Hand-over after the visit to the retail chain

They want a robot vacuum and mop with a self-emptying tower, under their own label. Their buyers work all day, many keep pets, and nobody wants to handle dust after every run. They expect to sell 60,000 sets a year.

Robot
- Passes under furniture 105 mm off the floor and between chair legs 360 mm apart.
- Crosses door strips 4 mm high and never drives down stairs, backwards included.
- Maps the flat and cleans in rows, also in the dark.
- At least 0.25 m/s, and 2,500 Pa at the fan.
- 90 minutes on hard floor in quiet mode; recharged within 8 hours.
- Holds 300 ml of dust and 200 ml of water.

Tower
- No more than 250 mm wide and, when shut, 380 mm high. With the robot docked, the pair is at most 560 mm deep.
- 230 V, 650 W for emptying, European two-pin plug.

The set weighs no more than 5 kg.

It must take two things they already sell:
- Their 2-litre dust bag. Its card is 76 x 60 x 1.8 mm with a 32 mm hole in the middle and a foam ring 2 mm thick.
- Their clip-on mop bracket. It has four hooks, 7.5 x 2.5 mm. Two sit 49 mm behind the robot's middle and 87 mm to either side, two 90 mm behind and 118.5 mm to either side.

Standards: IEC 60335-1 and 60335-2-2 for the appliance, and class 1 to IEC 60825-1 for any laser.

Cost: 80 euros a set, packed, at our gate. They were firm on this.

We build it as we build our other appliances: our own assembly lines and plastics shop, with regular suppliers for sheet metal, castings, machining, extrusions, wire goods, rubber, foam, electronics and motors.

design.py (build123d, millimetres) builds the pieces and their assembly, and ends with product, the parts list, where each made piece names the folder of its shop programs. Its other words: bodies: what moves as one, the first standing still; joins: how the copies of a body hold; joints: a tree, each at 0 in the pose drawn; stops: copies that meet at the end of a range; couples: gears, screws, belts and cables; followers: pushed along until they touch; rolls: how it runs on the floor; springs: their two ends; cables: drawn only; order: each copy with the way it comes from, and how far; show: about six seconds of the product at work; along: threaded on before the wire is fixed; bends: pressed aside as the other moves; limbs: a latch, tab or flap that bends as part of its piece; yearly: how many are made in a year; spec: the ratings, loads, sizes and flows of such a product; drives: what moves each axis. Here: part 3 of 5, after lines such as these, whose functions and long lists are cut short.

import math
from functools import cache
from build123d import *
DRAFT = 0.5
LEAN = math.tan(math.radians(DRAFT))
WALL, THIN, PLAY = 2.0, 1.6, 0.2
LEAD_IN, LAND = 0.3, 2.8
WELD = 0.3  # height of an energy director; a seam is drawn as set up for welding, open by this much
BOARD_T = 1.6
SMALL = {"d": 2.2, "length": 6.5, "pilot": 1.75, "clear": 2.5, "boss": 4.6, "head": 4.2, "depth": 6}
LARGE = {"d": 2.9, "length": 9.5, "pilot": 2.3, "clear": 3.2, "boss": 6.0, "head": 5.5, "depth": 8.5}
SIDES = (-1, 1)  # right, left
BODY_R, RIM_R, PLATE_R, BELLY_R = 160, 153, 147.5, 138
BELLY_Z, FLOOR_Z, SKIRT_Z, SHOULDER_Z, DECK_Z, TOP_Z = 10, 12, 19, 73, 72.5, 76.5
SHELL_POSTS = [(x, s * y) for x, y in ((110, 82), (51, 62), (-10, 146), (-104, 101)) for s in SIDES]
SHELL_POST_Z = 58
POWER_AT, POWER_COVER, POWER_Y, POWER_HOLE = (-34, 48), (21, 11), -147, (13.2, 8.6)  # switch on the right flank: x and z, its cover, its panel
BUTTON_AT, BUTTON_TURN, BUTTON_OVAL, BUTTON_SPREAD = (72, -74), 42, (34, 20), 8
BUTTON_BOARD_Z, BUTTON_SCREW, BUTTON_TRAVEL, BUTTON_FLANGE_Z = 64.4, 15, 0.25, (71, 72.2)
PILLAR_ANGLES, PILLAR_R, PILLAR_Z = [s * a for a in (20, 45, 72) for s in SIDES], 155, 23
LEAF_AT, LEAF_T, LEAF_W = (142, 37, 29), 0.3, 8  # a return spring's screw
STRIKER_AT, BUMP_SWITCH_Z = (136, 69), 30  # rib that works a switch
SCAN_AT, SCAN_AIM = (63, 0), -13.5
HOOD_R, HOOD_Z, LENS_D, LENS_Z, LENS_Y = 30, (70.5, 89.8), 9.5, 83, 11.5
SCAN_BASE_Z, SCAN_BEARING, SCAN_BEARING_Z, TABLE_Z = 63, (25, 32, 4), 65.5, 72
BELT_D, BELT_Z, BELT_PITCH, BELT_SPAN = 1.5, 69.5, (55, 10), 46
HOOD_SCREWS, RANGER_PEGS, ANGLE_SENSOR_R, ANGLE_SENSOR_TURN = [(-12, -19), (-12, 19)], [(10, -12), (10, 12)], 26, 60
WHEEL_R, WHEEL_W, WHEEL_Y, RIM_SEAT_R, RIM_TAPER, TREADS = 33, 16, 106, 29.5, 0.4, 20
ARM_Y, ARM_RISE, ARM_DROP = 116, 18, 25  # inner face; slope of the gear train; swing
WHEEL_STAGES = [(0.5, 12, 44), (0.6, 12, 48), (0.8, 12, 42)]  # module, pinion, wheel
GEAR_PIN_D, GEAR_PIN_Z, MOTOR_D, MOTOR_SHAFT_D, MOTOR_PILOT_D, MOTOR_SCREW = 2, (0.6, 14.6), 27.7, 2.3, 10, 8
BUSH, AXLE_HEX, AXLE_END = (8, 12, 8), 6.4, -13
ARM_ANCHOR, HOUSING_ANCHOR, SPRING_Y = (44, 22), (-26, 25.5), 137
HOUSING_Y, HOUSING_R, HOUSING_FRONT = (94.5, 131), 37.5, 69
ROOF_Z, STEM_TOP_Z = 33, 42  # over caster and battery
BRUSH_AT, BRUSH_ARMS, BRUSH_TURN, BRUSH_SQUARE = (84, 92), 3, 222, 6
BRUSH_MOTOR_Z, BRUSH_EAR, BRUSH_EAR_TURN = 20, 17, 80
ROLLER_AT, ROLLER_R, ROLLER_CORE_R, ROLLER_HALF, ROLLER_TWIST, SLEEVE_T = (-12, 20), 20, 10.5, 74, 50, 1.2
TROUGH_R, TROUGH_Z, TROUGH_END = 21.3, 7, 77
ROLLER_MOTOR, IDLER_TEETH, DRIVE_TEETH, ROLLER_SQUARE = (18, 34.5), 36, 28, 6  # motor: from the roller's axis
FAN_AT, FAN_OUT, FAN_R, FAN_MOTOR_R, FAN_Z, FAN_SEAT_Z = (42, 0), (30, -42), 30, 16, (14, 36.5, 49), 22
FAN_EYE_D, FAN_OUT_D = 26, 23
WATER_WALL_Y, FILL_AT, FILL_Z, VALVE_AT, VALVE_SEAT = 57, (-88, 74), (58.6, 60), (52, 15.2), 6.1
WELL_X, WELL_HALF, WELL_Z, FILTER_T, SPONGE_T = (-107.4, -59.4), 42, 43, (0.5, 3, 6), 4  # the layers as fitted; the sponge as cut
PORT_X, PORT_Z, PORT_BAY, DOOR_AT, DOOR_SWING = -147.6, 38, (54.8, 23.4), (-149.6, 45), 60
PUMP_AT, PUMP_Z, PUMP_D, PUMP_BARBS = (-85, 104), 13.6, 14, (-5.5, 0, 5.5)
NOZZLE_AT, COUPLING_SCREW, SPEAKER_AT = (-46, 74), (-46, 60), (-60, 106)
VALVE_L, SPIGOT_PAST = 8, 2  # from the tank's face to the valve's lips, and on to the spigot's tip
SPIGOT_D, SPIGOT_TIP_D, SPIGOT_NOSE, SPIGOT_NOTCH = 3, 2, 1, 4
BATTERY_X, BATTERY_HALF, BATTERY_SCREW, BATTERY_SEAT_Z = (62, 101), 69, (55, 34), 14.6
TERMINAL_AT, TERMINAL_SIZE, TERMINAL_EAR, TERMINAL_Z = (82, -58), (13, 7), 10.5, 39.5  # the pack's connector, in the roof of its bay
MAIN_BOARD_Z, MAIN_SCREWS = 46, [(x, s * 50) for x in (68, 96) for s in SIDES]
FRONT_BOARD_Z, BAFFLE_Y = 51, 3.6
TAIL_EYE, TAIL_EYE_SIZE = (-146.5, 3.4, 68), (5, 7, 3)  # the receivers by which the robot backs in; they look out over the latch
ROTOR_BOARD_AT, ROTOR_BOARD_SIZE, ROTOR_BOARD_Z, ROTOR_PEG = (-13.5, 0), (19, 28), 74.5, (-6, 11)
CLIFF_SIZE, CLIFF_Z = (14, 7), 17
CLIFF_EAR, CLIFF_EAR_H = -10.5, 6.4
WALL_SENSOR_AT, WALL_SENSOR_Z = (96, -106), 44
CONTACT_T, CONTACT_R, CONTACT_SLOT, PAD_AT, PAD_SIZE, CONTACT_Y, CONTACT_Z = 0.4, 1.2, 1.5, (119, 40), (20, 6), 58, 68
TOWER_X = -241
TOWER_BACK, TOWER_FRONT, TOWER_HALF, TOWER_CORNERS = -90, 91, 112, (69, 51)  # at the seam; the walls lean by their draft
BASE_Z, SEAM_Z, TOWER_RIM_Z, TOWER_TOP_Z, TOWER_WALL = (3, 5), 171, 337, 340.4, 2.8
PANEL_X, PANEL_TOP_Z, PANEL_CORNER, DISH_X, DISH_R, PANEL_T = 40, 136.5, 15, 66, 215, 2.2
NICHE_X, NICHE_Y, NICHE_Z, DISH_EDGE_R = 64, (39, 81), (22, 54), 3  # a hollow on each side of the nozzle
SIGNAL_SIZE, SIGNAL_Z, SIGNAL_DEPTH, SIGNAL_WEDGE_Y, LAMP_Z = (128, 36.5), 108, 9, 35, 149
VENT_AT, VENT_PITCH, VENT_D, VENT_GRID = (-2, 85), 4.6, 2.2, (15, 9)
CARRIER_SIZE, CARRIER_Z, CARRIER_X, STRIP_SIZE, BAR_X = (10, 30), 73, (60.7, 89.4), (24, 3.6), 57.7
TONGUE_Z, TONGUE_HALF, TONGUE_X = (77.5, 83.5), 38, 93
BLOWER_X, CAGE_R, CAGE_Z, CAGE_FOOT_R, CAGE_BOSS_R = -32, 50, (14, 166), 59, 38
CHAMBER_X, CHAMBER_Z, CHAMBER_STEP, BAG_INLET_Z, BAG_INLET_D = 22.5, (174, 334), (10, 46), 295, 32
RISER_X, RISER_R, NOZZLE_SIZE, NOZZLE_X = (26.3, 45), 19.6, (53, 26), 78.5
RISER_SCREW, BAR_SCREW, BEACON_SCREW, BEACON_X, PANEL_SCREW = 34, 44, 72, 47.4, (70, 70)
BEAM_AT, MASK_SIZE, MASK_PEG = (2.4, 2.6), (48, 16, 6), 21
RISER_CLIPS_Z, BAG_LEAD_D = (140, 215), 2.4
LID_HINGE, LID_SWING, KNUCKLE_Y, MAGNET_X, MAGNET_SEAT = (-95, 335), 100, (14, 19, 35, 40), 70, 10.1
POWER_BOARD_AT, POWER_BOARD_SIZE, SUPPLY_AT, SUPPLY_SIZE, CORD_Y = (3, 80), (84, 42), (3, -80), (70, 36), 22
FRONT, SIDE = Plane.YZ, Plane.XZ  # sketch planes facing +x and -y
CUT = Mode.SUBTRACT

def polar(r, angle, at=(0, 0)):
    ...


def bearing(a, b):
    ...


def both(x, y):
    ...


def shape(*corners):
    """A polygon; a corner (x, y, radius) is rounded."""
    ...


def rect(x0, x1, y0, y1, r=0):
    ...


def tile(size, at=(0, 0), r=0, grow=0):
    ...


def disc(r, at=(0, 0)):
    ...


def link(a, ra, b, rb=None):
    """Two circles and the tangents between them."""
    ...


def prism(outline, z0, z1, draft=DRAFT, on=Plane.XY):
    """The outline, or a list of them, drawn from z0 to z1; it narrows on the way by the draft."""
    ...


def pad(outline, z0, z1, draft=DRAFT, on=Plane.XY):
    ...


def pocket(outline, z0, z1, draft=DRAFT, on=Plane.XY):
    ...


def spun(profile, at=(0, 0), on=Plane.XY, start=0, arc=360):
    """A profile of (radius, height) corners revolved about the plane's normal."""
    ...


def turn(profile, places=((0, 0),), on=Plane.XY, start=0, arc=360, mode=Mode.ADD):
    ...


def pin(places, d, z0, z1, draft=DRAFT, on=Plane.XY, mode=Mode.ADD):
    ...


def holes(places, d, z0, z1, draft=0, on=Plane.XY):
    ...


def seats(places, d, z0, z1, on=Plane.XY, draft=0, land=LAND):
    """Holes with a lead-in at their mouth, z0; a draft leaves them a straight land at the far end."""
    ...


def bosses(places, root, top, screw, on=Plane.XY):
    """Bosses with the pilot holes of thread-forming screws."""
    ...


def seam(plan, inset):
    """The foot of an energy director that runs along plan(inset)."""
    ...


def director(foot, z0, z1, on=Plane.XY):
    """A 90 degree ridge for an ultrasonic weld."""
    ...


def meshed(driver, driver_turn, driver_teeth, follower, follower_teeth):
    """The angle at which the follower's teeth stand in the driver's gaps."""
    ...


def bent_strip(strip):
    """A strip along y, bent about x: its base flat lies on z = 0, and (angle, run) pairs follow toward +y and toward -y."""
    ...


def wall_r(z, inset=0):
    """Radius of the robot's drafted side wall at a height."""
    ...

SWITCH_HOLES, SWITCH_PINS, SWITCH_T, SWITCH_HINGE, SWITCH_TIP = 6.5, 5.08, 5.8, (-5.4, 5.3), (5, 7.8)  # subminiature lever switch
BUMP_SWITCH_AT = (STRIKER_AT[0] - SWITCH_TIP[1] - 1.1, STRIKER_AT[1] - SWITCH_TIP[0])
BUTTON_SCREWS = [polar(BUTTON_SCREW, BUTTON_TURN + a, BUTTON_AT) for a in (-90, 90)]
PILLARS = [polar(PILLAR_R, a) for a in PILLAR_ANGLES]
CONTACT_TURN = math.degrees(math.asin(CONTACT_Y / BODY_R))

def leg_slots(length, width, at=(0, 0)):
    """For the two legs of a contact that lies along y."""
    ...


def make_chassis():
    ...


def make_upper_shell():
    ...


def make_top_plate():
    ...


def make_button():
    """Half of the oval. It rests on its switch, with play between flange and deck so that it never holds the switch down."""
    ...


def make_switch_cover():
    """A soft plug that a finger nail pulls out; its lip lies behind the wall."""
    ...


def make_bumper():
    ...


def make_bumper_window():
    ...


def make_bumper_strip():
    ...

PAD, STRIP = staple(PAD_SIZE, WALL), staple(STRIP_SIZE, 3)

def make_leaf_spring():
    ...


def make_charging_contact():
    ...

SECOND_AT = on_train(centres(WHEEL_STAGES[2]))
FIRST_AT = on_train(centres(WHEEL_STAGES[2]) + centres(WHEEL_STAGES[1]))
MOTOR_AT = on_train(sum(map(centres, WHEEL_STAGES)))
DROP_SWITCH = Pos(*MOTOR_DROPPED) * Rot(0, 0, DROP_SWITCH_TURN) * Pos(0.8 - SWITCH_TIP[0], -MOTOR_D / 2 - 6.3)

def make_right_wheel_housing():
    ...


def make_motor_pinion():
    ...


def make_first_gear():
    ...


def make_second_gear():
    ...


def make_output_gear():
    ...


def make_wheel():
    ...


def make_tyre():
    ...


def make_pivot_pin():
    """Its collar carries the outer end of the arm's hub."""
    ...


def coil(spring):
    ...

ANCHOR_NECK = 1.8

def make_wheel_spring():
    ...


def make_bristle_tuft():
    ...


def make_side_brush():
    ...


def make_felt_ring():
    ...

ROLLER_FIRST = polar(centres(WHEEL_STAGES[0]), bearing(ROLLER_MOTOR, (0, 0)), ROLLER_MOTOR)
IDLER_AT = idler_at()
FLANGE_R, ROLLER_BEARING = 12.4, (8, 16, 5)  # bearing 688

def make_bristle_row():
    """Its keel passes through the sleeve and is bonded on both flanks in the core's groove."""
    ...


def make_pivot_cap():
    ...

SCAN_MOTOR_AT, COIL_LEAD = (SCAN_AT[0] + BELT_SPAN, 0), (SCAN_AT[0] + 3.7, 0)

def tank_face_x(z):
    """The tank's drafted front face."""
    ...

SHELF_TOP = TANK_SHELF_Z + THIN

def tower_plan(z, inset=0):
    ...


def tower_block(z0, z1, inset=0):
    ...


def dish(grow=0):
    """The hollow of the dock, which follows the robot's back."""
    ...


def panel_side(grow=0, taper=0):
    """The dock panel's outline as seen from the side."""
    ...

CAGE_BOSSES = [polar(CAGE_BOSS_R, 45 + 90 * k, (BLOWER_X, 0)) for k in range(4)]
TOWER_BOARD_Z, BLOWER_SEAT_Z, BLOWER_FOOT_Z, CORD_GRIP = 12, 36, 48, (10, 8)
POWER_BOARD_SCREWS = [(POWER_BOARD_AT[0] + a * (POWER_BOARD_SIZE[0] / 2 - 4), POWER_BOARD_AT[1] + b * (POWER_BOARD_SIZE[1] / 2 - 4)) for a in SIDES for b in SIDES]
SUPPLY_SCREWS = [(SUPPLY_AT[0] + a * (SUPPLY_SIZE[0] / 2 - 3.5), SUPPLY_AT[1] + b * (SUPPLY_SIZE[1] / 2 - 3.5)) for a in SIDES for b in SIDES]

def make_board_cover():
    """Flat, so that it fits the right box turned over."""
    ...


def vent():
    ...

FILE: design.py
def make_lower_shell():
    z0, lip = BASE_Z[1], SEAM_Z + 3
    with BuildPart() as shell:
        add(tower_block(z0, SEAM_Z))
        chamfer(shell.edges().group_by(Axis.Z)[-1], 0.3)
        pad(tower_plan(SEAM_Z, TOWER_WALL / 2 + 0.1), SEAM_Z, lip, 0)
        add(tower_block(z0, lip, TOWER_WALL), mode=CUT)
        pocket(panel_side(0.15), -150, 150, 0, SIDE)
        pad(tower_plan(PANEL_TOP_Z, 1) & dish(PANEL_T + 1), PANEL_TOP_Z + 0.15, PANEL_TOP_Z + WALL, 0)  # roofs the dock
        pocket(tile((10, CORD_GRIP[0]), (TOWER_BACK, CORD_Y)), z0, z0 + CORD_GRIP[1])
        holes([(0, LAMP_Z)], 3, TOWER_FRONT + 1, TOWER_FRONT - 4, 0, FRONT)
        add([prism(disc(VENT_D / 2, at), s * 100, s * 120, 0, SIDE) for at in vent() for s in SIDES], mode=CUT)
    return shell.part


def lid_notch():
    """On the left side, for a finger under the lid's edge"""
    return prism(rect(8, 38, TOWER_HALF - 0.1, TOWER_HALF + 6), TOWER_RIM_Z - 10, TOWER_RIM_Z, -DRAFT)


def make_tower_shell():
    (hx, hz), (y0, y1, y2, y3) = LID_HINGE, KNUCKLE_Y
    with BuildPart() as shell:
        add(tower_block(SEAM_Z, TOWER_RIM_Z))
        for a, b in ((y0, y1), (y2, y3)):
            for s in SIDES:
                pad(link(LID_HINGE, 3.2, (hx + 5, hz - 4.5), 4.2) & rect(-110, hx + 4.5, 300, 350), s * a, s * b, 0, SIDE)
        add(tower_block(SEAM_Z, CHAMBER_Z[1], TOWER_WALL), mode=CUT)
        pocket(tower_plan(TOWER_RIM_Z, 1.3), CHAMBER_Z[1], TOWER_RIM_Z + 2, 0)
        pocket(tower_plan(SEAM_Z, TOWER_WALL / 2), SEAM_Z, SEAM_Z + 3, 0)
        add(lid_notch(), mode=CUT)
        for s in SIDES:
            seats([LID_HINGE], 2.46, s * y3, s * y0, SIDE)
    return shell.part


def chamber_plan(z, inset=0, stepped=True):
    """Two steps stiffen the front wall against the blower's suction."""
    grow = (z - BAG_INLET_Z) * LEAN - inset
    x0, x1, y = TOWER_BACK + 5.5 - grow, CHAMBER_X + grow, TOWER_HALF - 6 + grow
    wing, step_y = x1 + CHAMBER_STEP[0], CHAMBER_STEP[1] - grow
    front = [(x1, step_y, 4 - grow), (wing, step_y, 5.5 + grow), (wing, y, 15 + grow)] if stepped else [(x1, y, 15 + grow)]
    left = [*front, (x0, y, 63 + grow)]
    return shape(*left, *[(a, -b, r) for a, b, r in left[::-1]])


def motor_filter_plan(grow=0, at=(0, 0)):
    return tile((90, 90), at, 15, grow)


def make_bag_chamber():
    z0, z1 = CHAMBER_Z
    with BuildPart() as chamber:
        pad(tower_plan(TOWER_RIM_Z, 1.5), z1, z1 + WALL, 0)
        pad(chamber_plan(z1), z1, z0)
        pad([rect(RISER_X[1] + PLAY, RISER_X[1] + 8, y - 0.8, y + 0.8) for y in (-17.5, 17.5)], BAG_INLET_Z - 5, z1, -DRAFT)  # back the riser
        pin([(MAGNET_X, 0)], MAGNET_SEAT + 3, z1, z1 - 1.5)
        pocket(chamber_plan(z1 + WALL, WALL), z1 + WALL, z0 + WALL)
        pocket([Pos(BLOWER_X, 0) * Rot(0, 0, 30 * k) * shape((6, -0.7), (21, -4.4), (21, 4.4), (6, 0.7)) for k in range(12)], z0, z0 + WALL, 0)  # too narrow for a finger
        pad(motor_filter_plan(1.4, (BLOWER_X, 0)) - motor_filter_plan(PLAY, (BLOWER_X, 0)), z0 + WALL, z0 + WALL + LAND, 0)
        pad([rect(CHAMBER_X - 4.3, CHAMBER_X - 1.2, s * (BAG_CARD[0] / 2 + 1.8), s * (BAG_CARD[0] / 2 + 5)) for s in SIDES], z0 + WALL, BAG_INLET_Z - 22)  # locate the holder for welding
        holes(CAGE_BOSSES, LARGE["clear"], z0, z0 + WALL)
        holes([(MAGNET_X, 0)], MAGNET_SEAT, z1 + WALL, z1)
        holes([(0, BAG_INLET_Z)], BAG_INLET_D, CHAMBER_X + 2, CHAMBER_X - 4, 0, FRONT)
        holes([BAG_SENSOR_AT], BAG_SENSOR_SEAT, CHAMBER_X + 2, CHAMBER_X - 4, 0, FRONT)
    return chamber.part


BAG_CARD, BAG_SENSOR_AT, BAG_SENSOR_SEAT = (76, 60, 1.8), (29, BAG_INLET_Z), 8.1
BAG_SEAL_T = (2, 1.5)  # free, and squeezed between card and wall


def make_bag_holder():
    """About the inlet, on the chamber's wall; the card slides down its rails."""
    w, t, low = BAG_CARD[0], BAG_CARD[2] + BAG_SEAL_T[1], -BAG_CARD[1] / 2
    with BuildPart() as holder:
        pad(rect(-t - 2.6, -WELD, -w / 2 - 2.4, w / 2 + 2.4), low - 1.6, low, 0)
        pad([shape((-WELD, s * (w / 2 + 2.4)), (-t - 2.6, s * (w / 2 + 2.4)), (-t - 2.6, s * (w / 2 - 4)), (-t, s * (w / 2 - 4)), (-t, s * (w / 2 + 0.3)), (-WELD, s * (w / 2 + 0.3))) for s in SIDES], low, 12)
        director([tile((2 * WELD + 0.9, 12 - low), (s * (w / 2 + 1.35), (12 + low) / 2 - 1.6)) for s in SIDES], -WELD - 0.4, 0, FRONT)
    return holder.part


LID_STOP = polar(5, 360 - math.degrees(math.acos(2.6 / 5)) - LID_SWING, LID_HINGE)  # a finger that meets the shell


def make_lid():
    z0, z1, (_, y1, y2, _) = TOWER_RIM_Z, TOWER_TOP_Z, KNUCKLE_Y
    with BuildPart() as lid:
        pad(tower_plan(z0), z0, z1, 0)
        chamfer(lid.edges().group_by(Axis.Z)[-1], 2.2)
        pocket(tower_plan(z0, 2.6), z0, z1 - 2.2, 0)
        pad([rect(-74 + 0.004 * y * y, CHAMBER_X - 5 + CHAMBER_STEP[0] * (abs(y) > CHAMBER_STEP[1]), y - 0.7, y + 0.7) for y in range(-75, 76, 30)], z1 - 2.2, z1 - 9)
        pad(rect(CHAMBER_X - 5.5, CHAMBER_X - 3.7, -20, 20), z1 - 2.2, BAG_INLET_Z + BAG_CARD[1] / 2 + PLAY)  # keeps the bag's card down
        pin([(MAGNET_X, 0)], MAGNET_SEAT + 2.4, z1 - 2.2, z0 - 0.8, 0)
        holes([(MAGNET_X, 0)], MAGNET_SEAT, z0 - 0.8, z1 - 2.2)
        for s in SIDES:
            pad([link(LID_HINGE, 3.2, LID_STOP, 1), shape(LID_HINGE, (LID_HINGE[0] + 3.2, z0), (LID_HINGE[0] + 7, z0), (LID_HINGE[0] + 7, z1), (LID_HINGE[0] + 2.5, z1), polar(3.2, 130, LID_HINGE))], s * (y1 + PLAY), s * (y2 - PLAY), 0, SIDE)
        holes([LID_HINGE], 2.7, -y2, y2, 0, SIDE)
    return lid.part


def make_lid_gasket():
    z = CHAMBER_Z[1]
    with BuildPart() as gasket:
        pad(chamber_plan(z, -2.5) - chamber_plan(z, WALL), 0, 3, 0)
    return gasket.part


def signal_room(grow=0):
    """The air in the dock's window: a hollow with a sloping cheek on each side."""
    h, centre = SIGNAL_SIZE[1], (DISH_X + DISH_R, 0)
    z0, z1, deep = SIGNAL_Z - h / 2, SIGNAL_Z + h / 2, DISH_R + SIGNAL_DEPTH + grow
    slope = (SIGNAL_DEPTH - 0.5) / h
    cheeks = spun([(0, z0 - 5), (DISH_R + 0.5 + grow - 5 * slope, z0 - 5), (deep - 0.1, z1), (deep - 0.1, z1 + 5), (0, z1 + 5)], centre)
    middle = prism(disc(deep, centre), z0 - 5, z1 + 5, 0) & prism(tile((2 * (SIGNAL_WEDGE_Y + grow), 60), (0, SIGNAL_Z)), DISH_X + 12, 40, DRAFT, FRONT)
    return (cheeks + middle) & prism(tile(SIGNAL_SIZE, (0, SIGNAL_Z), 6, grow), DISH_X + 14, 40, DRAFT, FRONT)

def make_dock_panel():
    z0, (t0, t1) = BASE_Z[1], TONGUE_Z
    hollow = lambda: tower_block(z0 - 1, PANEL_TOP_Z + 1, PANEL_T) - prism(dish(PANEL_T), 0, 200, 0)
    carriers = [(s * CONTACT_Y, CARRIER_Z) for s in SIDES]
    niches = lambda grow: [rect(s * (NICHE_Y[0] - grow), s * (NICHE_Y[1] + grow), NICHE_Z[0] - grow, NICHE_Z[1] + grow, 1 + grow) for s in SIDES]
    with BuildPart() as panel:
        add(tower_block(z0 - 1, PANEL_TOP_Z + 1))
        pocket(dish(), 0, 200, 0)
        fillet([e for e in panel.edges() if e.bounding_box().size.Z > 100 and e.center().X > DISH_X + 10], DISH_EDGE_R)
        add(hollow(), mode=CUT)
        add(prism(panel_side(0, LEAN), -150, 150, 0, SIDE), mode=Mode.INTERSECT)
        with BuildPart(mode=Mode.PRIVATE) as behind:
            pad([tile(CARRIER_SIZE, at, 3.5, PLAY + 1.3) for at in carriers], CARRIER_X[0] + 3.3, 80, -DRAFT, FRONT)
            bosses([(s * BAR_SCREW, CARRIER_Z) for s in SIDES], 80, BAR_X, SMALL, FRONT)
            bosses([(s * BEACON_SCREW, SIGNAL_Z) for s in SIDES], 80, BEACON_X, SMALL, FRONT)
            bosses([(s * RISER_SCREW, PORT_Z) for s in SIDES], 80, RISER_X[1], LARGE, FRONT)
            pad([rect(y - 2.6, y + 2.6, z0, z0 + 10) for _, y in both(*PANEL_SCREW)], PANEL_SCREW[0] - 3, 82, -1, FRONT)
            pad(niches(WALL), NICHE_X - PANEL_T, 83, -DRAFT, FRONT)
            pad([rect(y - CARRIER_SIZE[0] / 2 - 1, y + CARRIER_SIZE[0] / 2 + 1, NICHE_Z[1], z) for y, z in carriers], CARRIER_X[0] + 3.3, 80, -DRAFT, FRONT)  # joins guide and hollow
            pocket(tile((200, 200)), z0, 0, 0)
            pocket(dish(1), 0, 200, 0)
        add(behind.part)
        # the tongue that keeps the robot's tail down
        with BuildPart(mode=Mode.PRIVATE) as tongue:
            pad(shape((DISH_X - 2, t0), (TONGUE_X + 1, t0 + 0.3), (TONGUE_X + 1, t0 + 3), (DISH_X + 10, t1 - 0.1), (DISH_X - 2, t1)), -50, 50, 0, SIDE)
            add(prism(shape((DISH_X - 2, -TONGUE_HALF - 0.5), (TONGUE_X, 2 - TONGUE_HALF, 21), (TONGUE_X, TONGUE_HALF - 2, 21), (DISH_X - 2, TONGUE_HALF + 0.5)), 70, 90, 0), mode=Mode.INTERSECT)
            add(prism(dish(1), 0, 200, 0), mode=Mode.INTERSECT)
        add(tongue.part)
        pocket(tile((2 * TONGUE_HALF - 12, 2.2), (0, (t0 + t1) / 2), 1), DISH_X - 3, DISH_X + 11, DRAFT, FRONT)
        pocket([tile(CARRIER_SIZE, at, 3.5, PLAY) for at in carriers], 76, CARRIER_X[0], -DRAFT, FRONT)
        pocket(niches(0), NICHE_X, 90, -DRAFT, FRONT)
        pocket(tile(SIGNAL_SIZE, (0, SIGNAL_Z), 6), DISH_X + 14, 55, DRAFT, FRONT)
        pocket(tile(NOZZLE_SIZE, (0, PORT_Z), 4, PLAY), NOZZLE_X, 55, -DRAFT, FRONT)
        seats(both(*PANEL_SCREW), LARGE["pilot"], z0, z0 + LARGE["depth"])
    return panel.part


def make_signal_window():
    with BuildPart() as window:
        add(prism(tile(SIGNAL_SIZE, (0, SIGNAL_Z), 6, 3.6), DISH_X + 14, 40, DRAFT, FRONT) & prism(dish(PANEL_T + THIN), 0, 200, 0))
        add(signal_room(THIN + PANEL_T - 0.5))
        add(signal_room(), mode=CUT)
        pocket(dish(PANEL_T), 0, 200, 0)
        pocket([tile(CARRIER_SIZE, (s * CONTACT_Y, CARRIER_Z), 3.5, THIN + 0.1) for s in SIDES], 50, 90, 0, FRONT)
    return window.part


def make_beacon_mask():
    """On the beacon board. Each side's light has a cell of its own, whose slot lets it pass 2 degrees over the tower's centre line and 60 outward."""
    wide, high, deep = MASK_SIZE
    with BuildPart() as mask:
        pad(tile((wide, high), r=1), 0, deep)
        pocket([rect(s * 0.6, s * (MASK_PEG - 3), 1.4 - high / 2, high / 2 - 1.4) for s in SIDES], 0, deep - 1.2)
        pocket([rect(s * (BEAM_AT[0] - 0.2), s * 12, 1.8 - high / 2, high / 2 - 1.8) for s in SIDES], deep - 1.2, deep, 0)
        pocket([rect(s * (MASK_PEG - 1.6), s * (wide / 2 - 1.4), 1.4 - high / 2, high / 2 - 1.4) for s in SIDES], deep, 1.4)
        pin([(s * MASK_PEG, 0) for s in SIDES], 2.6, 0, -BOARD_T, 0)
    return mask.part


# 1 N each: the wheels' gearing holds the docked robot against them
CARRIER_SPRING = {"wire": 0.45, "outer": 5.6, "active_coils": 14, "free_length": 34.5, "fitted_length": round(CARRIER_X[1] - 1.8 - BAR_X, 1), "ends": "closed"}
CARRIER_BRIDGE = 1.2


def make_contact_carrier():
    """Along z, its face at z = 0."""
    length = CARRIER_X[1] - CARRIER_X[0]
    with BuildPart() as carrier:
        pad(tile(CARRIER_SIZE, r=3.5), -length, 0)
        chamfer(carrier.edges().group_by(Axis.Z)[-1], 1)
        pad(tile(CARRIER_SIZE, r=3.5, grow=THIN), -length, 1.8 - length, 0)
        pad(tile((STRIP_SIZE[1] + 0.6, STRIP_SIZE[0] + 0.3 - 2 * CONTACT_SLOT)), 0, CARRIER_BRIDGE, 0)
        pocket(tile(CARRIER_SIZE, r=3.5, grow=-1.5), -length, -1.8)
        pin([(0, 0)], 4.2, -1.8, -8)
        pocket(leg_slots(STRIP_SIZE[0], STRIP_SIZE[1] + 0.6), 0, -2, 0)
    return carrier.part


def make_dock_contact():
    with BuildPart() as contact:
        add(bent_strip(STRIP))
    return contact.part


def make_carrier_spring():
    return coil(CARRIER_SPRING)


def make_spring_bar():
    """Across the panel's back, its seats on z = 0."""
    with BuildPart() as bar:
        pad(tile((2 * CONTACT_Y + 14, 12), r=3), -WALL, 0, 0)
        pad([tile((2 * CONTACT_Y + 6, 1.2), (0, s * 5.4)) for s in SIDES], -WALL, -WALL - 3, 0)
        pin([(s * CONTACT_Y, 0) for s in SIDES], 4.2, 0, 12)
        holes([(s * BAR_SCREW, 0) for s in SIDES], SMALL["clear"], -WALL, 0)
    return bar.part


def riser_plan(inset=0):
    (w, h), r = NOZZLE_SIZE, RISER_R - inset
    z0, z1, y, top = PORT_Z - h / 2 + inset, PORT_Z + h / 2, w / 2 - inset, BAG_INLET_Z + r
    return shape((-y, z0, 4 - inset), (y, z0, 4 - inset), (y, z1 + 2, 10 - inset), (r, z1 + 16, 10 + inset), (r, top, r - 0.5), (-r, top, r - 0.5), (-r, z1 + 16, 10 + inset), (-y, z1 + 2, 10 - inset))


def make_riser():
    x0, x1 = RISER_X
    with BuildPart() as riser:
        pad(riser_plan(), x1, x0, -DRAFT, FRONT)
        pad(tile(NOZZLE_SIZE, (0, PORT_Z), 4), x1, NOZZLE_X, DRAFT, FRONT)
        pad([link((s * RISER_SCREW, PORT_Z), 4, (s * 25, PORT_Z), 6) for s in SIDES], x1 - WALL, x1, 0, FRONT)
        pocket(riser_plan(THIN - 0.17), x0, x1 - THIN, DRAFT, FRONT)
        pocket(tile(NOZZLE_SIZE, (0, PORT_Z), 4, -THIN), x1 - THIN, NOZZLE_X, DRAFT, FRONT)
        holes([(s * RISER_SCREW, PORT_Z) for s in SIDES], LARGE["clear"], x1 - WALL, x1, 0, FRONT)
        fork = RISER_R + 0.2 + BAG_LEAD_D  # keeps the bag sensor's lead beside the wall
        pad([rect(RISER_R - 0.5, fork + THIN, z - 3, z + 3) for z in RISER_CLIPS_Z], x0, x0 + THIN, 0, FRONT)
        pad([rect(fork, fork + THIN, z - 3, z + 3) for z in RISER_CLIPS_Z], x0, x0 + 8, DRAFT, FRONT)
    return riser.part


def make_riser_cover():
    x0 = RISER_X[0] - WELD
    with BuildPart() as cover:
        pad(riser_plan(-0.2), x0, x0 - THIN, 0, FRONT)
        pad(riser_plan(THIN) - riser_plan(THIN + 1), x0, x0 + 1.3, 0, FRONT)  # locates it for welding
        director(seam(riser_plan, 0.6), x0, RISER_X[0], FRONT)
        holes([(0, BAG_INLET_Z)], BAG_INLET_D, x0, x0 - THIN, 0, FRONT)
    return cover.part


def make_riser_gasket():
    """It stands where the welded cover holds it; the chamber's wall squeezes it by 27 %."""
    with BuildPart() as gasket:
        pad(disc(RISER_R) - disc(BAG_INLET_D / 2), 0, 3, 0)
    return gasket.part


SEAL_CUFF, SEAL_BEND = 8, 0.6
SEAL_R = BODY_R - 0.3 - SEAL_BEND


def make_port_seal():
    """A cuff stretched over the nozzle, and a thin flared lip that the tank bends back and the suction draws tight."""
    ring_at = lambda x, grow: FRONT.offset(x) * tile(NOZZLE_SIZE, (0, PORT_Z), 4, grow)
    with BuildPart() as seal:
        loft([ring_at(NOZZLE_X - SEAL_CUFF, 1.2), ring_at(NOZZLE_X - 2, 1.2), ring_at(NOZZLE_X, 0.15), ring_at(NOZZLE_X + 10, 7.15)], ruled=True)
        loft([ring_at(NOZZLE_X - SEAL_CUFF, -0.65), ring_at(NOZZLE_X, -0.65), ring_at(NOZZLE_X + 10, 6.35)], ruled=True, mode=CUT)
        pocket(disc(SEAL_R, (-TOWER_X, 0)), 0, 99, 0)
    return seal.part


def cage_windows():
    """The blower's air leaves through them toward the vents."""
    return prism([rect(-22, 22, s * 30, s * 70) for s in SIDES], CAGE_Z[0], 106)


def make_blower_cage():
    (z0, z1), r = CAGE_Z, CAGE_R
    flare = (z1 - z0) * LEAN
    with BuildPart() as cage:
        turn([(25.5, z1), (r, z1), (r + flare, z0), (r + flare + WALL, z0), (r + WALL, z1 + WALL, 3), (25.5, z1 + WALL)])
        pad([Rot(0, 0, 45 + 90 * k) * (link((r, 0), 7, (CAGE_FOOT_R, 0), 4) - disc(r + flare + 1)) for k in range(4)], z0, z0 + WALL, 0)
        pin([polar(CAGE_BOSS_R, 45 + 90 * k) for k in range(4)], LARGE["boss"], CHAMBER_Z[0], z1 + 1, -DRAFT)
        seats([polar(CAGE_BOSS_R, 45 + 90 * k) for k in range(4)], LARGE["pilot"], CHAMBER_Z[0], z1)
        holes([polar(CAGE_FOOT_R, 45 + 90 * k) for k in range(4)], LARGE["clear"], z0, z0 + WALL)
        add(cage_windows(), mode=CUT)
    return cage.part


BLOWER_Z, BLOWER_R = (40, 50, 128, 163), 48  # foot, motor, fan case, inlet


def make_blower_ring():
    top = BLOWER_Z[3]
    with BuildPart() as ring:
        turn([(22, top), (BLOWER_R - 0.3, top), (BLOWER_R - 0.3, top - 8), (CAGE_R + 0.4, top - 8), (CAGE_R + 0.3, CAGE_Z[1]), (25, CAGE_Z[1]), (24.8, CHAMBER_Z[0] + 1.3), (22, CHAMBER_Z[0] + 1.3)])
    return ring.part


def make_blower_foot():
    with BuildPart() as foot:
        turn([(6, BLOWER_SEAT_Z), (16.3, BLOWER_SEAT_Z), (16.4, BLOWER_FOOT_Z), (11.7, BLOWER_FOOT_Z), (11.7, BLOWER_Z[0]), (6, BLOWER_Z[0])])
    return foot.part


def make_motor_filter():
    with BuildPart() as foam:
        pad(motor_filter_plan(), 0, 8, 0)
    return foam.part


def make_vent_filter():
    with BuildPart() as foam:
        pad(tile((68, 46), r=10), 0, 6, 0)
    return foam.part


# ---------------------------------------------------------------- circuit boards, bare

MAIN_OUTLINE = [(58, -72), (116, -72), (134, -50), (134, 50), (116, 72), (58, 72)]
MAIN_CUT_R = FAN_R + 2.5
BUTTON_OUTLINE = [(-14, -9), (-4, -18.5), (4, -18.5), (14, -9), (14, 9), (4, 18.5), (-4, 18.5), (-14, 9)]
FRONT_BOARD_SIZE, BEACON_SIZE = (82, 18), (2 * BEACON_SCREW + 8, 20)


SOCKET_H = {"VH": 10.9, "XH": 7, "PH": 6, "ZH": 4.5, "ZH side": 3.7}  # JST series
SOCKET_PITCH = {"VH": 3.96, "XH": 2.5, "PH": 2, "ZH": 1.5, "ZH side": 1.5}
SOCKETS_BEHIND = ("button", "front")  # boards with their socket on the underside
SOCKETS = {  # on each board: x, y, angle, series, ways
    "main": {"right wheel": (67, -67, 0, "PH", 6), "right drop": (78, -67, 0, "ZH", 2), "right brush": (85, -67, 0, "PH", 2), "buttons": (118, -41, 90, "ZH", 5), "battery": (103, -66, 0, "VH", 3),
             "left wheel": (67, 67, 0, "PH", 6), "left drop": (78, 67, 0, "ZH", 2), "left brush": (85, 67, 0, "PH", 2), "roller": (94, 67, 0, "XH", 2),
             "wall": (116.5, -61, 90, "ZH", 3), "switch": (123, -52, 90, "PH", 2), "right rear cliff": (110.5, -56, 90, "ZH", 3), "right front cliff": (129.5, -43, 90, "ZH", 3), "right bump": (129.5, -36, 90, "ZH", 2),
             "speaker": (116.5, 61, 90, "ZH", 2), "pump": (123, 52, 90, "PH", 2), "left rear cliff": (110.5, 56, 90, "ZH", 3), "left front cliff": (129.5, 43, 90, "ZH", 3), "left bump": (129.5, 36, 90, "ZH", 2),
             "floor contacts": (129.5, -28, 90, "PH", 2), "front": (129.5, -17, 90, "ZH", 5), "scanner": (129.5, 0, 90, "ZH", 8), "fan": (62.5, 37, 90, "PH", 4),
             "right side cliff": (110.5, -47, 90, "ZH", 3), "left side cliff": (110.5, 47, 90, "ZH", 3), "tail": (117, 49, 90, "ZH", 4), "rear contacts": (123, 41, 90, "PH", 2)},
    "rotor": {"coil": (6, -8, 90, "ZH", 2), "ranger": (6, 8, 90, "ZH", 2)},
    "button": {"main": (10, 0, -90, "ZH side", 5)},
    "front": {"main": (14, 4.5, 0, "ZH", 5)},
    "beacon": {"power": (61, -4, 0, "ZH", 5), "lamp": (61, 4, 0, "ZH", 2)},
    "power": {"mains": (-35.5, 0, 90, "VH", 2), "supply in": (-24, -14.5, 0, "VH", 2), "blower": (-8, -14.5, 0, "VH", 2), "supply out": (19, -16.5, 0, "XH", 2), "contacts": (28.5, -16.5, 0, "PH", 2),
              "beacon": (37.5, -5, 90, "ZH", 5), "bag": (37.5, 5, 90, "ZH", 3)},
}


def bare_board(outline, places, d):
    with BuildPart() as board:
        pad(outline, 0, BOARD_T, 0)
        holes(places, d, 0, BOARD_T)
    return board.part


def make_main_board():
    return bare_board(shape(*MAIN_OUTLINE) - disc(MAIN_CUT_R, FAN_AT), MAIN_SCREWS, 3.2)


def make_button_board():
    return bare_board(shape(*BUTTON_OUTLINE), both(0, BUTTON_SCREW), 2.7)


def make_front_board():
    return bare_board(tile(FRONT_BOARD_SIZE), [(s * LEAF_AT[1], 0) for s in SIDES], 2.7)


def make_beacon_board():
    return bare_board(tile(BEACON_SIZE), [(s * x, 0) for x in (BEACON_SCREW, MASK_PEG) for s in SIDES], 2.7)


def make_rotor_board():
    return bare_board(tile(ROTOR_BOARD_SIZE), both(*ROTOR_PEG), 2.7)


def make_power_board():
    return bare_board(tile(POWER_BOARD_SIZE), [(x - POWER_BOARD_AT[0], y - POWER_BOARD_AT[1]) for x, y in POWER_BOARD_SCREWS], 2.7)


# ---------------------------------------------------------------- bought parts

def turned_part(*profile):
    with BuildPart() as part:
        turn(profile)
    return part.part


def pan_screw(d, length, head, high, tip):
    with BuildPart() as screw:
        turn([(0, -length), (tip[0] / 2, -length), (d / 2, tip[1] - length), (d / 2, 0), (head / 2, 0), (head / 2, 0.55 * high), (0.33 * head, high), (0, high)])
        pocket([tile((0.5 * head, 0.12 * head)), tile((0.12 * head, 0.5 * head))], high, 0.45 * high, 0)
    return screw.part


def tapping_screw(screw):
    return pan_screw(screw["d"], screw["length"], screw["head"], 0.83 * screw["d"], (0.2 * screw["d"], 0.8 * screw["d"]))


def dowel(d, length):
    return turned_part((0, 0), (0.4 * d, 0), (d / 2, 0.1 * d), (d / 2, length - 0.1 * d), (0.4 * d, length), (0, length))


def ring(bore, outer, high):
    return turned_part((bore / 2, 0), (outer / 2, 0), (outer / 2, high), (bore / 2, high))


def bearing_rings(bore, outer, wide):
    wall = 0.16 * (outer - bore)
    return ring(bore, bore + 2 * wall, wide), ring(bore + 2 * wall + 0.1, outer, wide)


MOTOR_PLUG, MOTOR_PLUG_AT = (3, 5), 0.28  # its size, and its distance from the axis in diameters


def can_motor(d, length, pilot, shaft, screws, encoder=False):
    """Its face on z = 0; pilot and screws are (diameter, height) and (thread, radius)."""
    with BuildPart() as motor:
        turn([(0, -length - 2), (pilot[0] / 2, -length - 2), (pilot[0] / 2, -length), (d / 2 - 0.5, -length), (d / 2 - 0.5, 0.15 * length - length), (d / 2, 0.15 * length - length), (d / 2, 0, 0.9),
              (pilot[0] / 2, 0), (pilot[0] / 2, pilot[1]), (0, pilot[1])])
        holes([(0, 0)], shaft + 0.04, pilot[1], -6)
        holes([(s * screws[1], 0) for s in SIDES], screws[0], 0, -4)
        pad(tile(MOTOR_PLUG, (-MOTOR_PLUG_AT * d, 0)), -length, -length - 2.5, 0)  # two-way terminal
        if encoder:
            pin([(0, 0)], d - 3, -length - 2, -length - 3.2, 0)
            pin([(0, 0)], 12, -length - 3.2, -length - 6, 0)  # magnet disc
            pad(tile((4.5, 13), (9, 0)), -length - 3.2, -length - 7, 0)  # six-way socket
    return motor.part


def motor_shaft(d, length):
    return turned_part((0, -5.9), (d / 2, -5.9), (d / 2, length - 0.2), (d / 2 - 0.2, length), (0, length))


def make_brush_motor():
    with BuildPart() as motor:
        turn([(0, 0), (13, 0), (13, 17), (12.2, 17), (12.2, 35, 1), (3, 35), (3, 37), (0, 37)])
        pad(link((-BRUSH_EAR, 0), 3.2, (BRUSH_EAR, 0)), 0, 2, 0)
        pad(tile(MOTOR_PLUG, (-6.7, 0)), 35, 38, 0)  # two-way terminal
        holes([(s * BRUSH_EAR, 0) for s in SIDES], SMALL["clear"], 0, 2)
        holes([(0, 0)], 8.1, 0, 8)
    return motor.part


def make_brush_motor_output():
    with BuildPart() as output:
        pin([(0, 0)], 8, -4.4, 7.9, 0)
        pad(tile((BRUSH_SQUARE,) * 2, r=1.2), -4.4, -10.6, 0)
    return output.part


def make_fan():
    (z0, z1, z2), out = FAN_Z, (FAN_OUT[0] - FAN_AT[0], FAN_OUT[1] - FAN_AT[1])
    scroll = lambda inset: disc(FAN_R - inset) + link((10, -5), 16 - inset, out, FAN_OUT_D / 2 + 3 - inset)
    with BuildPart() as fan:
        pin([(0, 0)], 2 * FAN_MOTOR_R, z0, z1, 0)
        pad(scroll(0), z1, z2, 0)
        pocket(scroll(1.4), z1 + 1.4, z2 - 1.4, 0)
        holes([(0, 0)], FAN_EYE_D, z2 - 2, z2)
        holes([out], FAN_OUT_D, z2 - 2, z2)
        holes([(0, 0)], 3.06, z0 + 4, z1 + 2)
        pad(tile((9, 5), (0, FAN_MOTOR_R + 1.5)), 27, 32, 0)  # four-way socket
    return fan.part


def impeller(r, eye, z0, z1, count):
    turn([(0, z0), (r, z0), (r, z0 + 1), (4, z0 + 1), (2, z0 + 5), (0, z0 + 5)])
    pad([Rot(0, 0, 360 * k / count) * (Pos(eye, 0) * Rot(0, 0, 45) * rect(0, r, -0.5, 0.5) & disc(r - 0.2)) for k in range(count)], z0 + 1, z1, 0)


def make_fan_impeller():
    with BuildPart() as rotor:
        impeller(25, 10, FAN_Z[1] + 2, FAN_Z[2] - 2.2, 9)
        pin([(0, 0)], 3, FAN_Z[0] + 4.1, FAN_Z[1] + 2, 0)
    return rotor.part


def make_blower():
    (z0, z1, z2, z3), r = BLOWER_Z, BLOWER_R
    with BuildPart() as blower:
        turn([(0, z0), (12, z0), (12, z1), (33, z1, 5), (33, z2), (r, z2), (r, z3, 2), (17, z3), (17, z3 - 1), (r - 1, z3 - 1), (r - 1, z2 + 2), (4.05, z2 + 2), (4.05, z2 - 6), (31, z2 - 6), (31, 112), (20, 112), (20, 78),
              (31, 78), (31, z1 + 3), (4.05, z1 + 3), (4.05, z0 + 3), (0, z0 + 3)])
        holes([polar(25, 60 * k) for k in range(6)], 10, z2 + 3, z2 - 7)
        pocket(tile((30, 80)), z1 + 8, 74, 0)
        pad([tile((5, 12), (s * 34.5, 0)) for s in SIDES], 60, 70, 0)  # brush holders
    return blower.part


def make_blower_rotor():
    z0, _, _, z3 = BLOWER_Z
    with BuildPart() as rotor:
        turn([(0, z0 + 3.1), (4, z0 + 3.1), (4, 58), (11, 58), (11, 72), (17, 74), (19.4, 78), (19.4, 112), (15, 118), (4, 118), (4, z3 - 16), (0, z3 - 16)])
        impeller(42, 15, z3 - 16, z3 - 3, 9)
    return rotor.part


def make_switch():
    with BuildPart() as case:
        pad(rect(-6.4, 6.4, -1.5, 5), 0, SWITCH_T, 0)
        pad([rect(x - 0.25, x + 0.25, -5, -1.5) for x in (-SWITCH_PINS, 0, SWITCH_PINS)], 2.3, 3.5, 0)
        holes([(s * SWITCH_HOLES / 2, 0) for s in SIDES], 2, 0, SWITCH_T)
        holes([SWITCH_HINGE], 1.3, 1.2, SWITCH_T - 1.2)
    return case.part


def make_switch_lever():
    with BuildPart() as lever:
        pad([disc(0.6, SWITCH_HINGE), Pos(*SWITCH_HINGE) * Rot(0, 0, 12.5) * rect(0, 10.8, -0.15, 0.15)], 1.3, SWITCH_T - 1.3, 0)
    return lever.part


def make_tact_switch():
    with BuildPart() as body:
        pad(tile((6, 6)), 0, 3.5, 0)
        holes([(0, 0)], 3.56, 3.5, 2)
    return body.part


def make_power_switch():
    """Its bezel on z = 0, the rocker above."""
    with BuildPart() as switch:
        pad(tile((15, 10.5)), 0, 1.5, 0)
        pad(tile((POWER_HOLE[0] - 3, POWER_HOLE[1] - 0.2)), 0, -9, 0)
        for s in SIDES:  # snap wings
            edge = POWER_HOLE[0] / 2
            wing = ((0, -9), (edge - 0.1, -9), (edge - 0.1, -6), (edge + 0.5, -2.65), (edge - 0.1, -2.65), (edge - 0.1, -0.6), (edge - 0.7, -0.6), (edge - 0.7, -8.2), (0, -8.2))
            pad(shape(*[(s * x, z) for x, z in wing]), -2.5, 2.5, 0, SIDE)
        pad(shape((-5, 1.5), (5, 1.5), (5, 4), (0, 2.4), (-5, 2.2)), -3.2, 3.2, 0, SIDE)
        pad([tile((0.6, 3.6), (s * 2.5, 0)) for s in SIDES], -9, -12, 0)
    return switch.part


def make_battery():
    with BuildPart() as pack:
        pad(tile((38, 19.8), (0, 9.9), 8), 0.4 - BATTERY_HALF, BATTERY_HALF - 0.4, 0, SIDE)
        pad(tile((30, 124)), 0, 20.3, 0)  # cells, protection board and foam in one sleeve, with three contact pads on top
    return pack.part


def make_battery_connector():
    with BuildPart() as connector:
        pad(tile(TERMINAL_SIZE), ROOF_Z + 0.5, TERMINAL_Z, 0)
        pad(link((-TERMINAL_EAR, 0), 3, (TERMINAL_EAR, 0)), TERMINAL_Z, TERMINAL_Z + THIN, 0)
        pad([tile((2, 4), (4 * k, 0)) for k in (-1, 0, 1)], ROOF_Z + 0.5, ROOF_Z - 0.1, 0)  # its sprung contacts, as the pack presses them
        holes([(s * TERMINAL_EAR, 0) for s in SIDES], SMALL["clear"], TERMINAL_Z, TERMINAL_Z + THIN)
    return connector.part


def make_cliff_sensor():
    with BuildPart() as sensor:
        pad(tile(CLIFF_SIZE, grow=-0.1), 0, 8, 0)
        pad(link((0, 0), 3, (CLIFF_EAR, 0)), CLIFF_EAR_H, CLIFF_EAR_H + THIN, 0)
        holes([(CLIFF_EAR, 0)], SMALL["clear"], CLIFF_EAR_H, CLIFF_EAR_H + THIN)
        pin([(s * 3, 0) for s in SIDES], 3, 0, -2, 0)
    return sensor.part


def make_tail_receiver():
    """Its back on z = 0; it looks along +z."""
    with BuildPart() as receiver:
        pad(tile(TAIL_EYE_SIZE[:2]), 0, TAIL_EYE_SIZE[2], 0)
        turn([(0, 1), (2, 1), (2, 4.8, 1.7), (0, 4.8)], [(0, -0.5)])
    return receiver.part


def make_wall_sensor():
    """About its screw; it looks along +x."""
    with BuildPart() as sensor:
        pad(link((0, 0), 3.5, (-3, -10)), 0, THIN, 0)
        pad(rect(-6, 1, -24, -8), 0, 10, 0)
        pin([(-20, 6), (-12, 6)], 3.5, 1, 2.5, 0, FRONT)
        holes([(0, 0)], SMALL["clear"], 0, THIN)
    return sensor.part


def make_ranger():
    with BuildPart() as ranger:
        pad(rect(2, 18, -17, 17, 1), TABLE_Z, 87.5, 0)
        pin([(s * LENS_Y, LENS_Z) for s in SIDES], 8.4, 18, 23, 0, FRONT)
        pad(link((0, 0), 1.4, (3, 0)), TABLE_Z + 0.5, TABLE_Z + 3, 0)  # sends its data down the axis
        holes(RANGER_PEGS, 2.5, TABLE_Z, TABLE_Z + 4)
    return ranger.part


def make_angle_sensor():
    with BuildPart() as sensor:
        pad(shape((22, 0), (30, 0), (30, 2.1), (27.4, 2.1), (27.4, 0.4), (24.8, 0.4), (24.8, 3.5), (22, 3.5)), -2, 2, 0, SIDE)
    return sensor.part


def make_belt():
    (r0, r1) = (d / 2 for d in BELT_PITCH)
    with BuildPart() as belt:
        sweep(SIDE * disc(BELT_D / 2, (-r0, 0)), path=link((0, 0), r0, (BELT_SPAN, 0), r1).wire())
    return belt.part


def make_pump():
    with BuildPart() as pump:
        pin([(0, 0)], PUMP_D, 0, 24, 0)
        pad(tile((16, 16), r=3), 24, 36, 0)
        pin([(y, 30) for y in PUMP_BARBS], 3, 7, 13, 0, FRONT)  # one inlet, two outlets
        pad([tile((3, 0.5), (s * 3, 0)) for s in SIDES], 36, 38, 0)
    return pump.part


def make_coupling():
    """As the tank slides home, the spigot's nose parts the check valve's lips, and its mouth stands in the water beyond them."""
    (y, z), (sx, sy) = VALVE_AT, COUPLING_SCREW
    tip = tank_face_x(z) - VALVE_L - SPIGOT_PAST
    with BuildPart() as coupling:
        pad(tile((8, 7), (sx, y), 1), FLOOR_Z + 0.2, 19.1, 0)
        pad(link((sx, y), 3, (sx, sy)), 17.5, 19.1, 0)
        turn([(0, sx), (SPIGOT_D / 2, sx), (SPIGOT_D / 2, tip + SPIGOT_NOSE), (SPIGOT_TIP_D / 2, tip), (0, tip)], [(y, z)], FRONT)
        pin([(sx, y)], 3, 19.1, 24, 0)
        holes([(y, z)], 1.4, sx, tip, 0, FRONT)
        holes([(sx, y)], 1.5, z - 1, 24)
        holes([COUPLING_SCREW], SMALL["clear"], 17.5, 19.1)
    return coupling.part


def make_check_valve():
    """z = 0 is the tank's face. Flange and bead hold it in the wall; its flared mouth finds the spigot and grips it."""
    return turned_part((2.2, -0.6), (4, -0.6), (4, 0), (3.3, 0), (3.3, 1.75), (3.55, 1.9), (3, 3.5), (3, VALVE_L), (1.25, VALVE_L), (1.25, 1))


def make_door_spring():
    """About the door's hinge, like the door."""
    with BuildPart() as spring:
        turn([(1.6, 22), (1.95, 22), (1.95, 24.8), (1.6, 24.8)])
        pad(link((-1.75, -0.3), 0.17, (0.25, -9)), 22.05, 22.4, 0)
        pad(link((-0.8, -1.6), 0.17, (-8, 3)), 24.4, 24.75, 0)
    return spring.part


def make_bag():
    """In the chamber; its neck reaches the card."""
    z0, z1, face = CHAMBER_Z[0] + 11, CHAMBER_Z[1] - 9, CHAMBER_X - WALL - BAG_CARD[2] - BAG_SEAL_T[1]
    room = lambda inset: chamber_plan(z0, 5 + inset, stepped=False) & rect(-200, CHAMBER_X - 8.5 - inset, -200, 200)
    with BuildPart() as bag:
        pad(room(0), z0, z1, 0)
        pin([(0, BAG_INLET_Z)], BAG_INLET_D + 8, 10, face, 0, FRONT)
        pocket(room(0.8), z0 + 0.8, z1 - 0.8, 0)
        holes([(0, BAG_INLET_Z)], BAG_INLET_D + 2, 5, face, 0, FRONT)
    return bag.part


def make_bag_card():
    with BuildPart() as card:
        pad(tile(BAG_CARD[:2], r=2) - disc(BAG_INLET_D / 2), -BAG_CARD[2] - BAG_SEAL_T[1], -BAG_SEAL_T[1], 0, FRONT)
    return card.part


def make_supply():
    with BuildPart() as supply:
        pad(tile(SUPPLY_SIZE), 0, BOARD_T, 0)
        pad(tile((20, 22)), BOARD_T, 19, 0)
        pin([(-17, 6), (17, -6), (17, 6)], 10, BOARD_T, 17, 0)
        pad([tile((6, 10), (s * 30, 0)) for s in SIDES], BOARD_T, 10, 0)  # mains and output sockets
        holes([(x - SUPPLY_AT[0], y - SUPPLY_AT[1]) for x, y in SUPPLY_SCREWS], 2.7, 0, BOARD_T)
    return supply.part


def make_cord_grip():
    (w, h), x = CORD_GRIP, TOWER_BACK + (SEAM_Z - BASE_Z[1]) * LEAN
    with BuildPart() as grip:
        pad(tile((w - 0.06, h), (CORD_Y, BASE_Z[1] + h / 2)), x - 2, x + 5, 0, FRONT)
        for x0, x1 in ((x - 2, x - 0.2), (x + TOWER_WALL + PLAY, x + 5)):
            pad(tile((w + 4, h + 2), (CORD_Y, BASE_Z[1] + h / 2 + 1)), x0, x1, 0, FRONT)
        holes([(CORD_Y, BASE_Z[1] + h / 2)], 5.6, x - 3, x + 6, 0, FRONT)
    return grip.part


def make_plug():
    """CEE 7/17; it lies on z = 0, its cord at +x."""
    with BuildPart() as plug:
        pad(shape((0, -18, 2), (18, -18, 8), (38, -5, 2), (38, 5, 2), (18, 18, 8), (0, 18, 2)), 0, 16, 0)
        pin([(s * 9.5, 8) for s in SIDES], 4.8, 0, -19, 0, FRONT)
    return plug.part


# ---------------------------------------------------------------- places

UPSIDE, UPRIGHT = Rot(180, 0, 0), Rot(90, 0, 0)
TOWER = Pos(TOWER_X, 0, 0)
ROLLER = Pos(ROLLER_AT[0], 0, ROLLER_AT[1])
SCANNER = Pos(*SCAN_AT) * Rot(0, 0, SCAN_AIM)
BUTTONS = Pos(*BUTTON_AT) * Rot(0, 0, BUTTON_TURN)
BAG_SEAT = TOWER * Pos(CHAMBER_X - WALL, 0, BAG_INLET_Z) * Rot(0, DRAFT, 0)
DOOR = Pos(DOOR_AT[0], 0, DOOR_AT[1]) * UPRIGHT
WALL_SENSOR = Pos(*WALL_SENSOR_AT, WALL_SENSOR_Z) * Rot(0, 0, -52)
PLUG_AT = (-420, 110)
SECOND_TURN = meshed((0, 0), 0, WHEEL_STAGES[2][2], SECOND_AT, WHEEL_STAGES[2][1])
FIRST_TURN = meshed(SECOND_AT, SECOND_TURN, WHEEL_STAGES[1][2], FIRST_AT, WHEEL_STAGES[1][1])
PINION_TURN = meshed(FIRST_AT, FIRST_TURN, WHEEL_STAGES[0][2], MOTOR_AT, WHEEL_STAGES[0][1])
IDLER_TURN = meshed((0, 0), 0, DRIVE_TEETH, IDLER_AT, IDLER_TEETH)
ROLLER_FIRST_TURN = meshed(IDLER_AT, IDLER_TURN, IDLER_TEETH, ROLLER_FIRST, WHEEL_STAGES[1][1])
ROLLER_PINION_TURN = meshed(ROLLER_FIRST, ROLLER_FIRST_TURN, WHEEL_STAGES[0][2], ROLLER_MOTOR, WHEEL_STAGES[0][1])
ROLLER_MOTOR_TURN = bearing((0, 0), ROLLER_MOTOR) + 90
WHEEL_MOTOR_L, ROLLER_MOTOR_L, SCAN_MOTOR_L, SCAN_MOTOR_D = 33, 37.8, 12.3, 24.4
SCAN_MOTOR = Pos(*SCAN_MOTOR_AT, SCAN_BASE_Z) * Rot(0, 0, 90)


def arm(side):
    return Pos(0, side * ARM_Y, WHEEL_R) * UPRIGHT


def on_arm(side, at=(0, 0), out=0, angle=0):
    """A place on a wheel arm, its z pointing outward."""
    return arm(side) * Pos(*at, -side * out) * Rot(0, 0, angle) * (UPSIDE if side > 0 else Rot())


def on_roller(at=(0, 0), out=0, angle=0):
    """A place on the roller's gearcase, its z pointing to the left."""
    return ROLLER * Pos(0, TROUGH_END, 0) * UPRIGHT * Pos(*at, -out) * Rot(0, 0, angle) * UPSIDE


def facing(x, y=0, z=0):
    """z along +x, y up."""
    return Pos(x, y, z) * FRONT.location


def rearward(x, y=0, z=0):
    return facing(x, y, z) * Rot(0, 180, 0)


FLAP = Pos(tank_face_x(SHELF_TOP + 0.3) - 1.7, 0, SHELF_TOP + 0.3) * Rot(0, DRAFT, 0) * rearward(0)

LAMP = TOWER * facing(TOWER_FRONT - TOWER_WALL - (SEAM_Z - LAMP_Z) * LEAN, 0, LAMP_Z)
BAG_SENSOR = BAG_SEAT * facing(0, BAG_SENSOR_AT[0])
BOARD_PLACES = {"main": Pos(0, 0, MAIN_BOARD_Z), "button": BUTTONS * Pos(0, 0, BUTTON_BOARD_Z), "front": facing(LEAF_AT[0], 0, FRONT_BOARD_Z),
                "beacon": TOWER * facing(BEACON_X - BOARD_T, 0, SIGNAL_Z), "power": TOWER * Pos(*POWER_BOARD_AT, TOWER_BOARD_Z),
                "rotor": SCANNER * Pos(*ROTOR_BOARD_AT, ROTOR_BOARD_Z)}


def drop_switch(side):
    return arm(side) * DROP_SWITCH * Pos(0, 0, -side * (HOUSING_Y[0] - ARM_Y - SWITCH_T / 2) - SWITCH_T / 2)


def bump_switch(side):
    place = Pos(BUMP_SWITCH_AT[0], side * BUMP_SWITCH_AT[1], BUMP_SWITCH_Z + SWITCH_T / 2) * (UPSIDE if side > 0 else Rot())
    return place * Rot(0, 0, -90) * Pos(0, 0, -SWITCH_T / 2)


def leaf(side):
    return facing(LEAF_AT[0], side * LEAF_AT[1], LEAF_AT[2]) * Rot(0, 0, 90 * side)


def rear_contact(side):
    return Rot(0, 0, 180 - side * CONTACT_TURN) * rearward(wall_r(CONTACT_Z - PAD_SIZE[1] / 2) + CONTACT_T, 0, CONTACT_Z) * Rot(0, 0, 90)


def tail_eye(side):
    return rearward(TAIL_EYE[0], side * TAIL_EYE[1], TAIL_EYE[2])


def wheel_spring(side):
    way = bearing(HOUSING_ANCHOR, ARM_ANCHOR)
    return on_arm(side, polar(ANCHOR_NECK / 2, way, HOUSING_ANCHOR), SPRING_Y - ARM_Y, way) * Rot(0, 90, 0)


def brush(side, z=0):
    return Pos(BRUSH_AT[0], side * BRUSH_AT[1], z) * Rot(0, 0, BRUSH_TURN)


def button(side):
    return BUTTONS * Rot(0, 0, 90 - 90 * side) * Pos(BUTTON_SPREAD, 0)


def carrier(side):
    return TOWER * facing(CARRIER_X[1], side * CONTACT_Y, CARRIER_Z)


if __name__ == "__main__":
    small, large = tapping_screw(SMALL), tapping_screw(LARGE)
    motor_screw, scan_screw = pan_screw(2.5, 5, 5, 2.1, (1.9, 0.3)), pan_screw(2, 4, 4, 1.6, (1.5, 0.25))
    pinion, first_gear, second_gear, output_gear = make_motor_pinion(), make_first_gear(), make_second_gear(), make_output_gear()
    wheel, tyre, pivot_pin, spring, gear_pin, bush = make_wheel(), make_tyre(), make_pivot_pin(), make_wheel_spring(), dowel(GEAR_PIN_D, GEAR_PIN_Z[1] - GEAR_PIN_Z[0]), ring(*BUSH)
    wheel_motor = can_motor(MOTOR_D, WHEEL_MOTOR_L, (MOTOR_PILOT_D, 2), MOTOR_SHAFT_D, (2.5, MOTOR_SCREW), True)
    wheel_shaft = motor_shaft(MOTOR_SHAFT_D, 8)
    anchor = turned_part((0, -8), (1.2, -8), (1.5, -7.6), (1.5, -1), (ANCHOR_NECK / 2, -1), (ANCHOR_NECK / 2, 1), (1.5, 1), (1.5, 2), (0, 2))
    switch, lever, tact, plunger = make_switch(), make_switch_lever(), make_tact_switch(), turned_part((0, 2 + BUTTON_TRAVEL), (1.75, 2 + BUTTON_TRAVEL), (1.75, 4.3), (0, 4.3))
    brush_motor, brush_output, side_brush, tuft, felt = make_brush_motor(), make_brush_motor_output(), make_side_brush(), make_bristle_tuft(), make_felt_ring()
    roller_inner, roller_outer = bearing_rings(*ROLLER_BEARING)
    scan_inner, scan_outer = bearing_rings(*SCAN_BEARING)
    leaf_spring, contact, cliff, cap, key, row = make_leaf_spring(), make_charging_contact(), make_cliff_sensor(), make_pivot_cap(), make_button(), make_bristle_row()
    contact_carrier, dock_contact, carrier_spring, vent_filter = make_contact_carrier(), make_dock_contact(), make_carrier_spring(), make_vent_filter()
    tail_receiver, board_cover = make_tail_receiver(), make_board_cover()
    coil_ring, magnet, hinge_pin = ring(10, 20, 2.5), turned_part((0, 0), (5, 0), (5, 2), (0, 2)), dowel(2.5, KNUCKLE_Y[3] - KNUCKLE_Y[0])
    foot = turned_part((0, -3), (4.5, -3), (5, 0), (0, 0))
    board_top, well_floor = MAIN_BOARD_Z + BOARD_T, WELL_Z + 1.4

    assembly = Compound(children=[
        make_chassis(),  # Chassis-1
        make_upper_shell(),  # Upper shell-1
        make_top_plate(),  # Top plate-1
        make_switch_cover(),  # Switch cover-1
        *[Pos(x, y, SHELL_POST_Z - WALL) * UPSIDE * large for x, y in SHELL_POSTS],  # Shell screw
        *[button(s) * key for s in SIDES],  # Button
        *[button(s) * Pos(0, 0, BUTTON_BOARD_Z + BOARD_T) * tact for s in SIDES],  # Button switch
        *[button(s) * Pos(0, 0, BUTTON_BOARD_Z + BOARD_T) * plunger for s in SIDES],  # Button switch plunger
        BOARD_PLACES["button"] * make_button_board(),  # Button board-1
        *[Pos(x, y, BUTTON_BOARD_Z) * UPSIDE * small for x, y in BUTTON_SCREWS],  # Button board screw
        *[rear_contact(s) * contact for s in SIDES],  # Rear contact
        *[tail_eye(s) * tail_receiver for s in SIDES],  # Tail receiver
        *[Pos(x, y, BELLY_Z - CONTACT_T) * contact for x, y in both(*PAD_AT)],  # Floor contact

        make_bumper(),  # Bumper-1
        make_bumper_window(),  # Bumper window-1
        make_bumper_strip(),  # Bumper strip-1
        *[Pos(x, y, PILLAR_Z - THIN) * UPSIDE * small for x, y in PILLARS],  # Strip screw
        *[leaf(s) * leaf_spring for s in SIDES],  # Leaf spring
        *[leaf(s) * Pos(0, 0, LEAF_T) * small for s in SIDES],  # Leaf screw
        *[bump_switch(s) * switch for s in SIDES],  # Bump switch
        *[bump_switch(s) * lever for s in SIDES],  # Bump switch lever

        arm(-1) * make_right_wheel_housing(),  # Right wheel housing-1
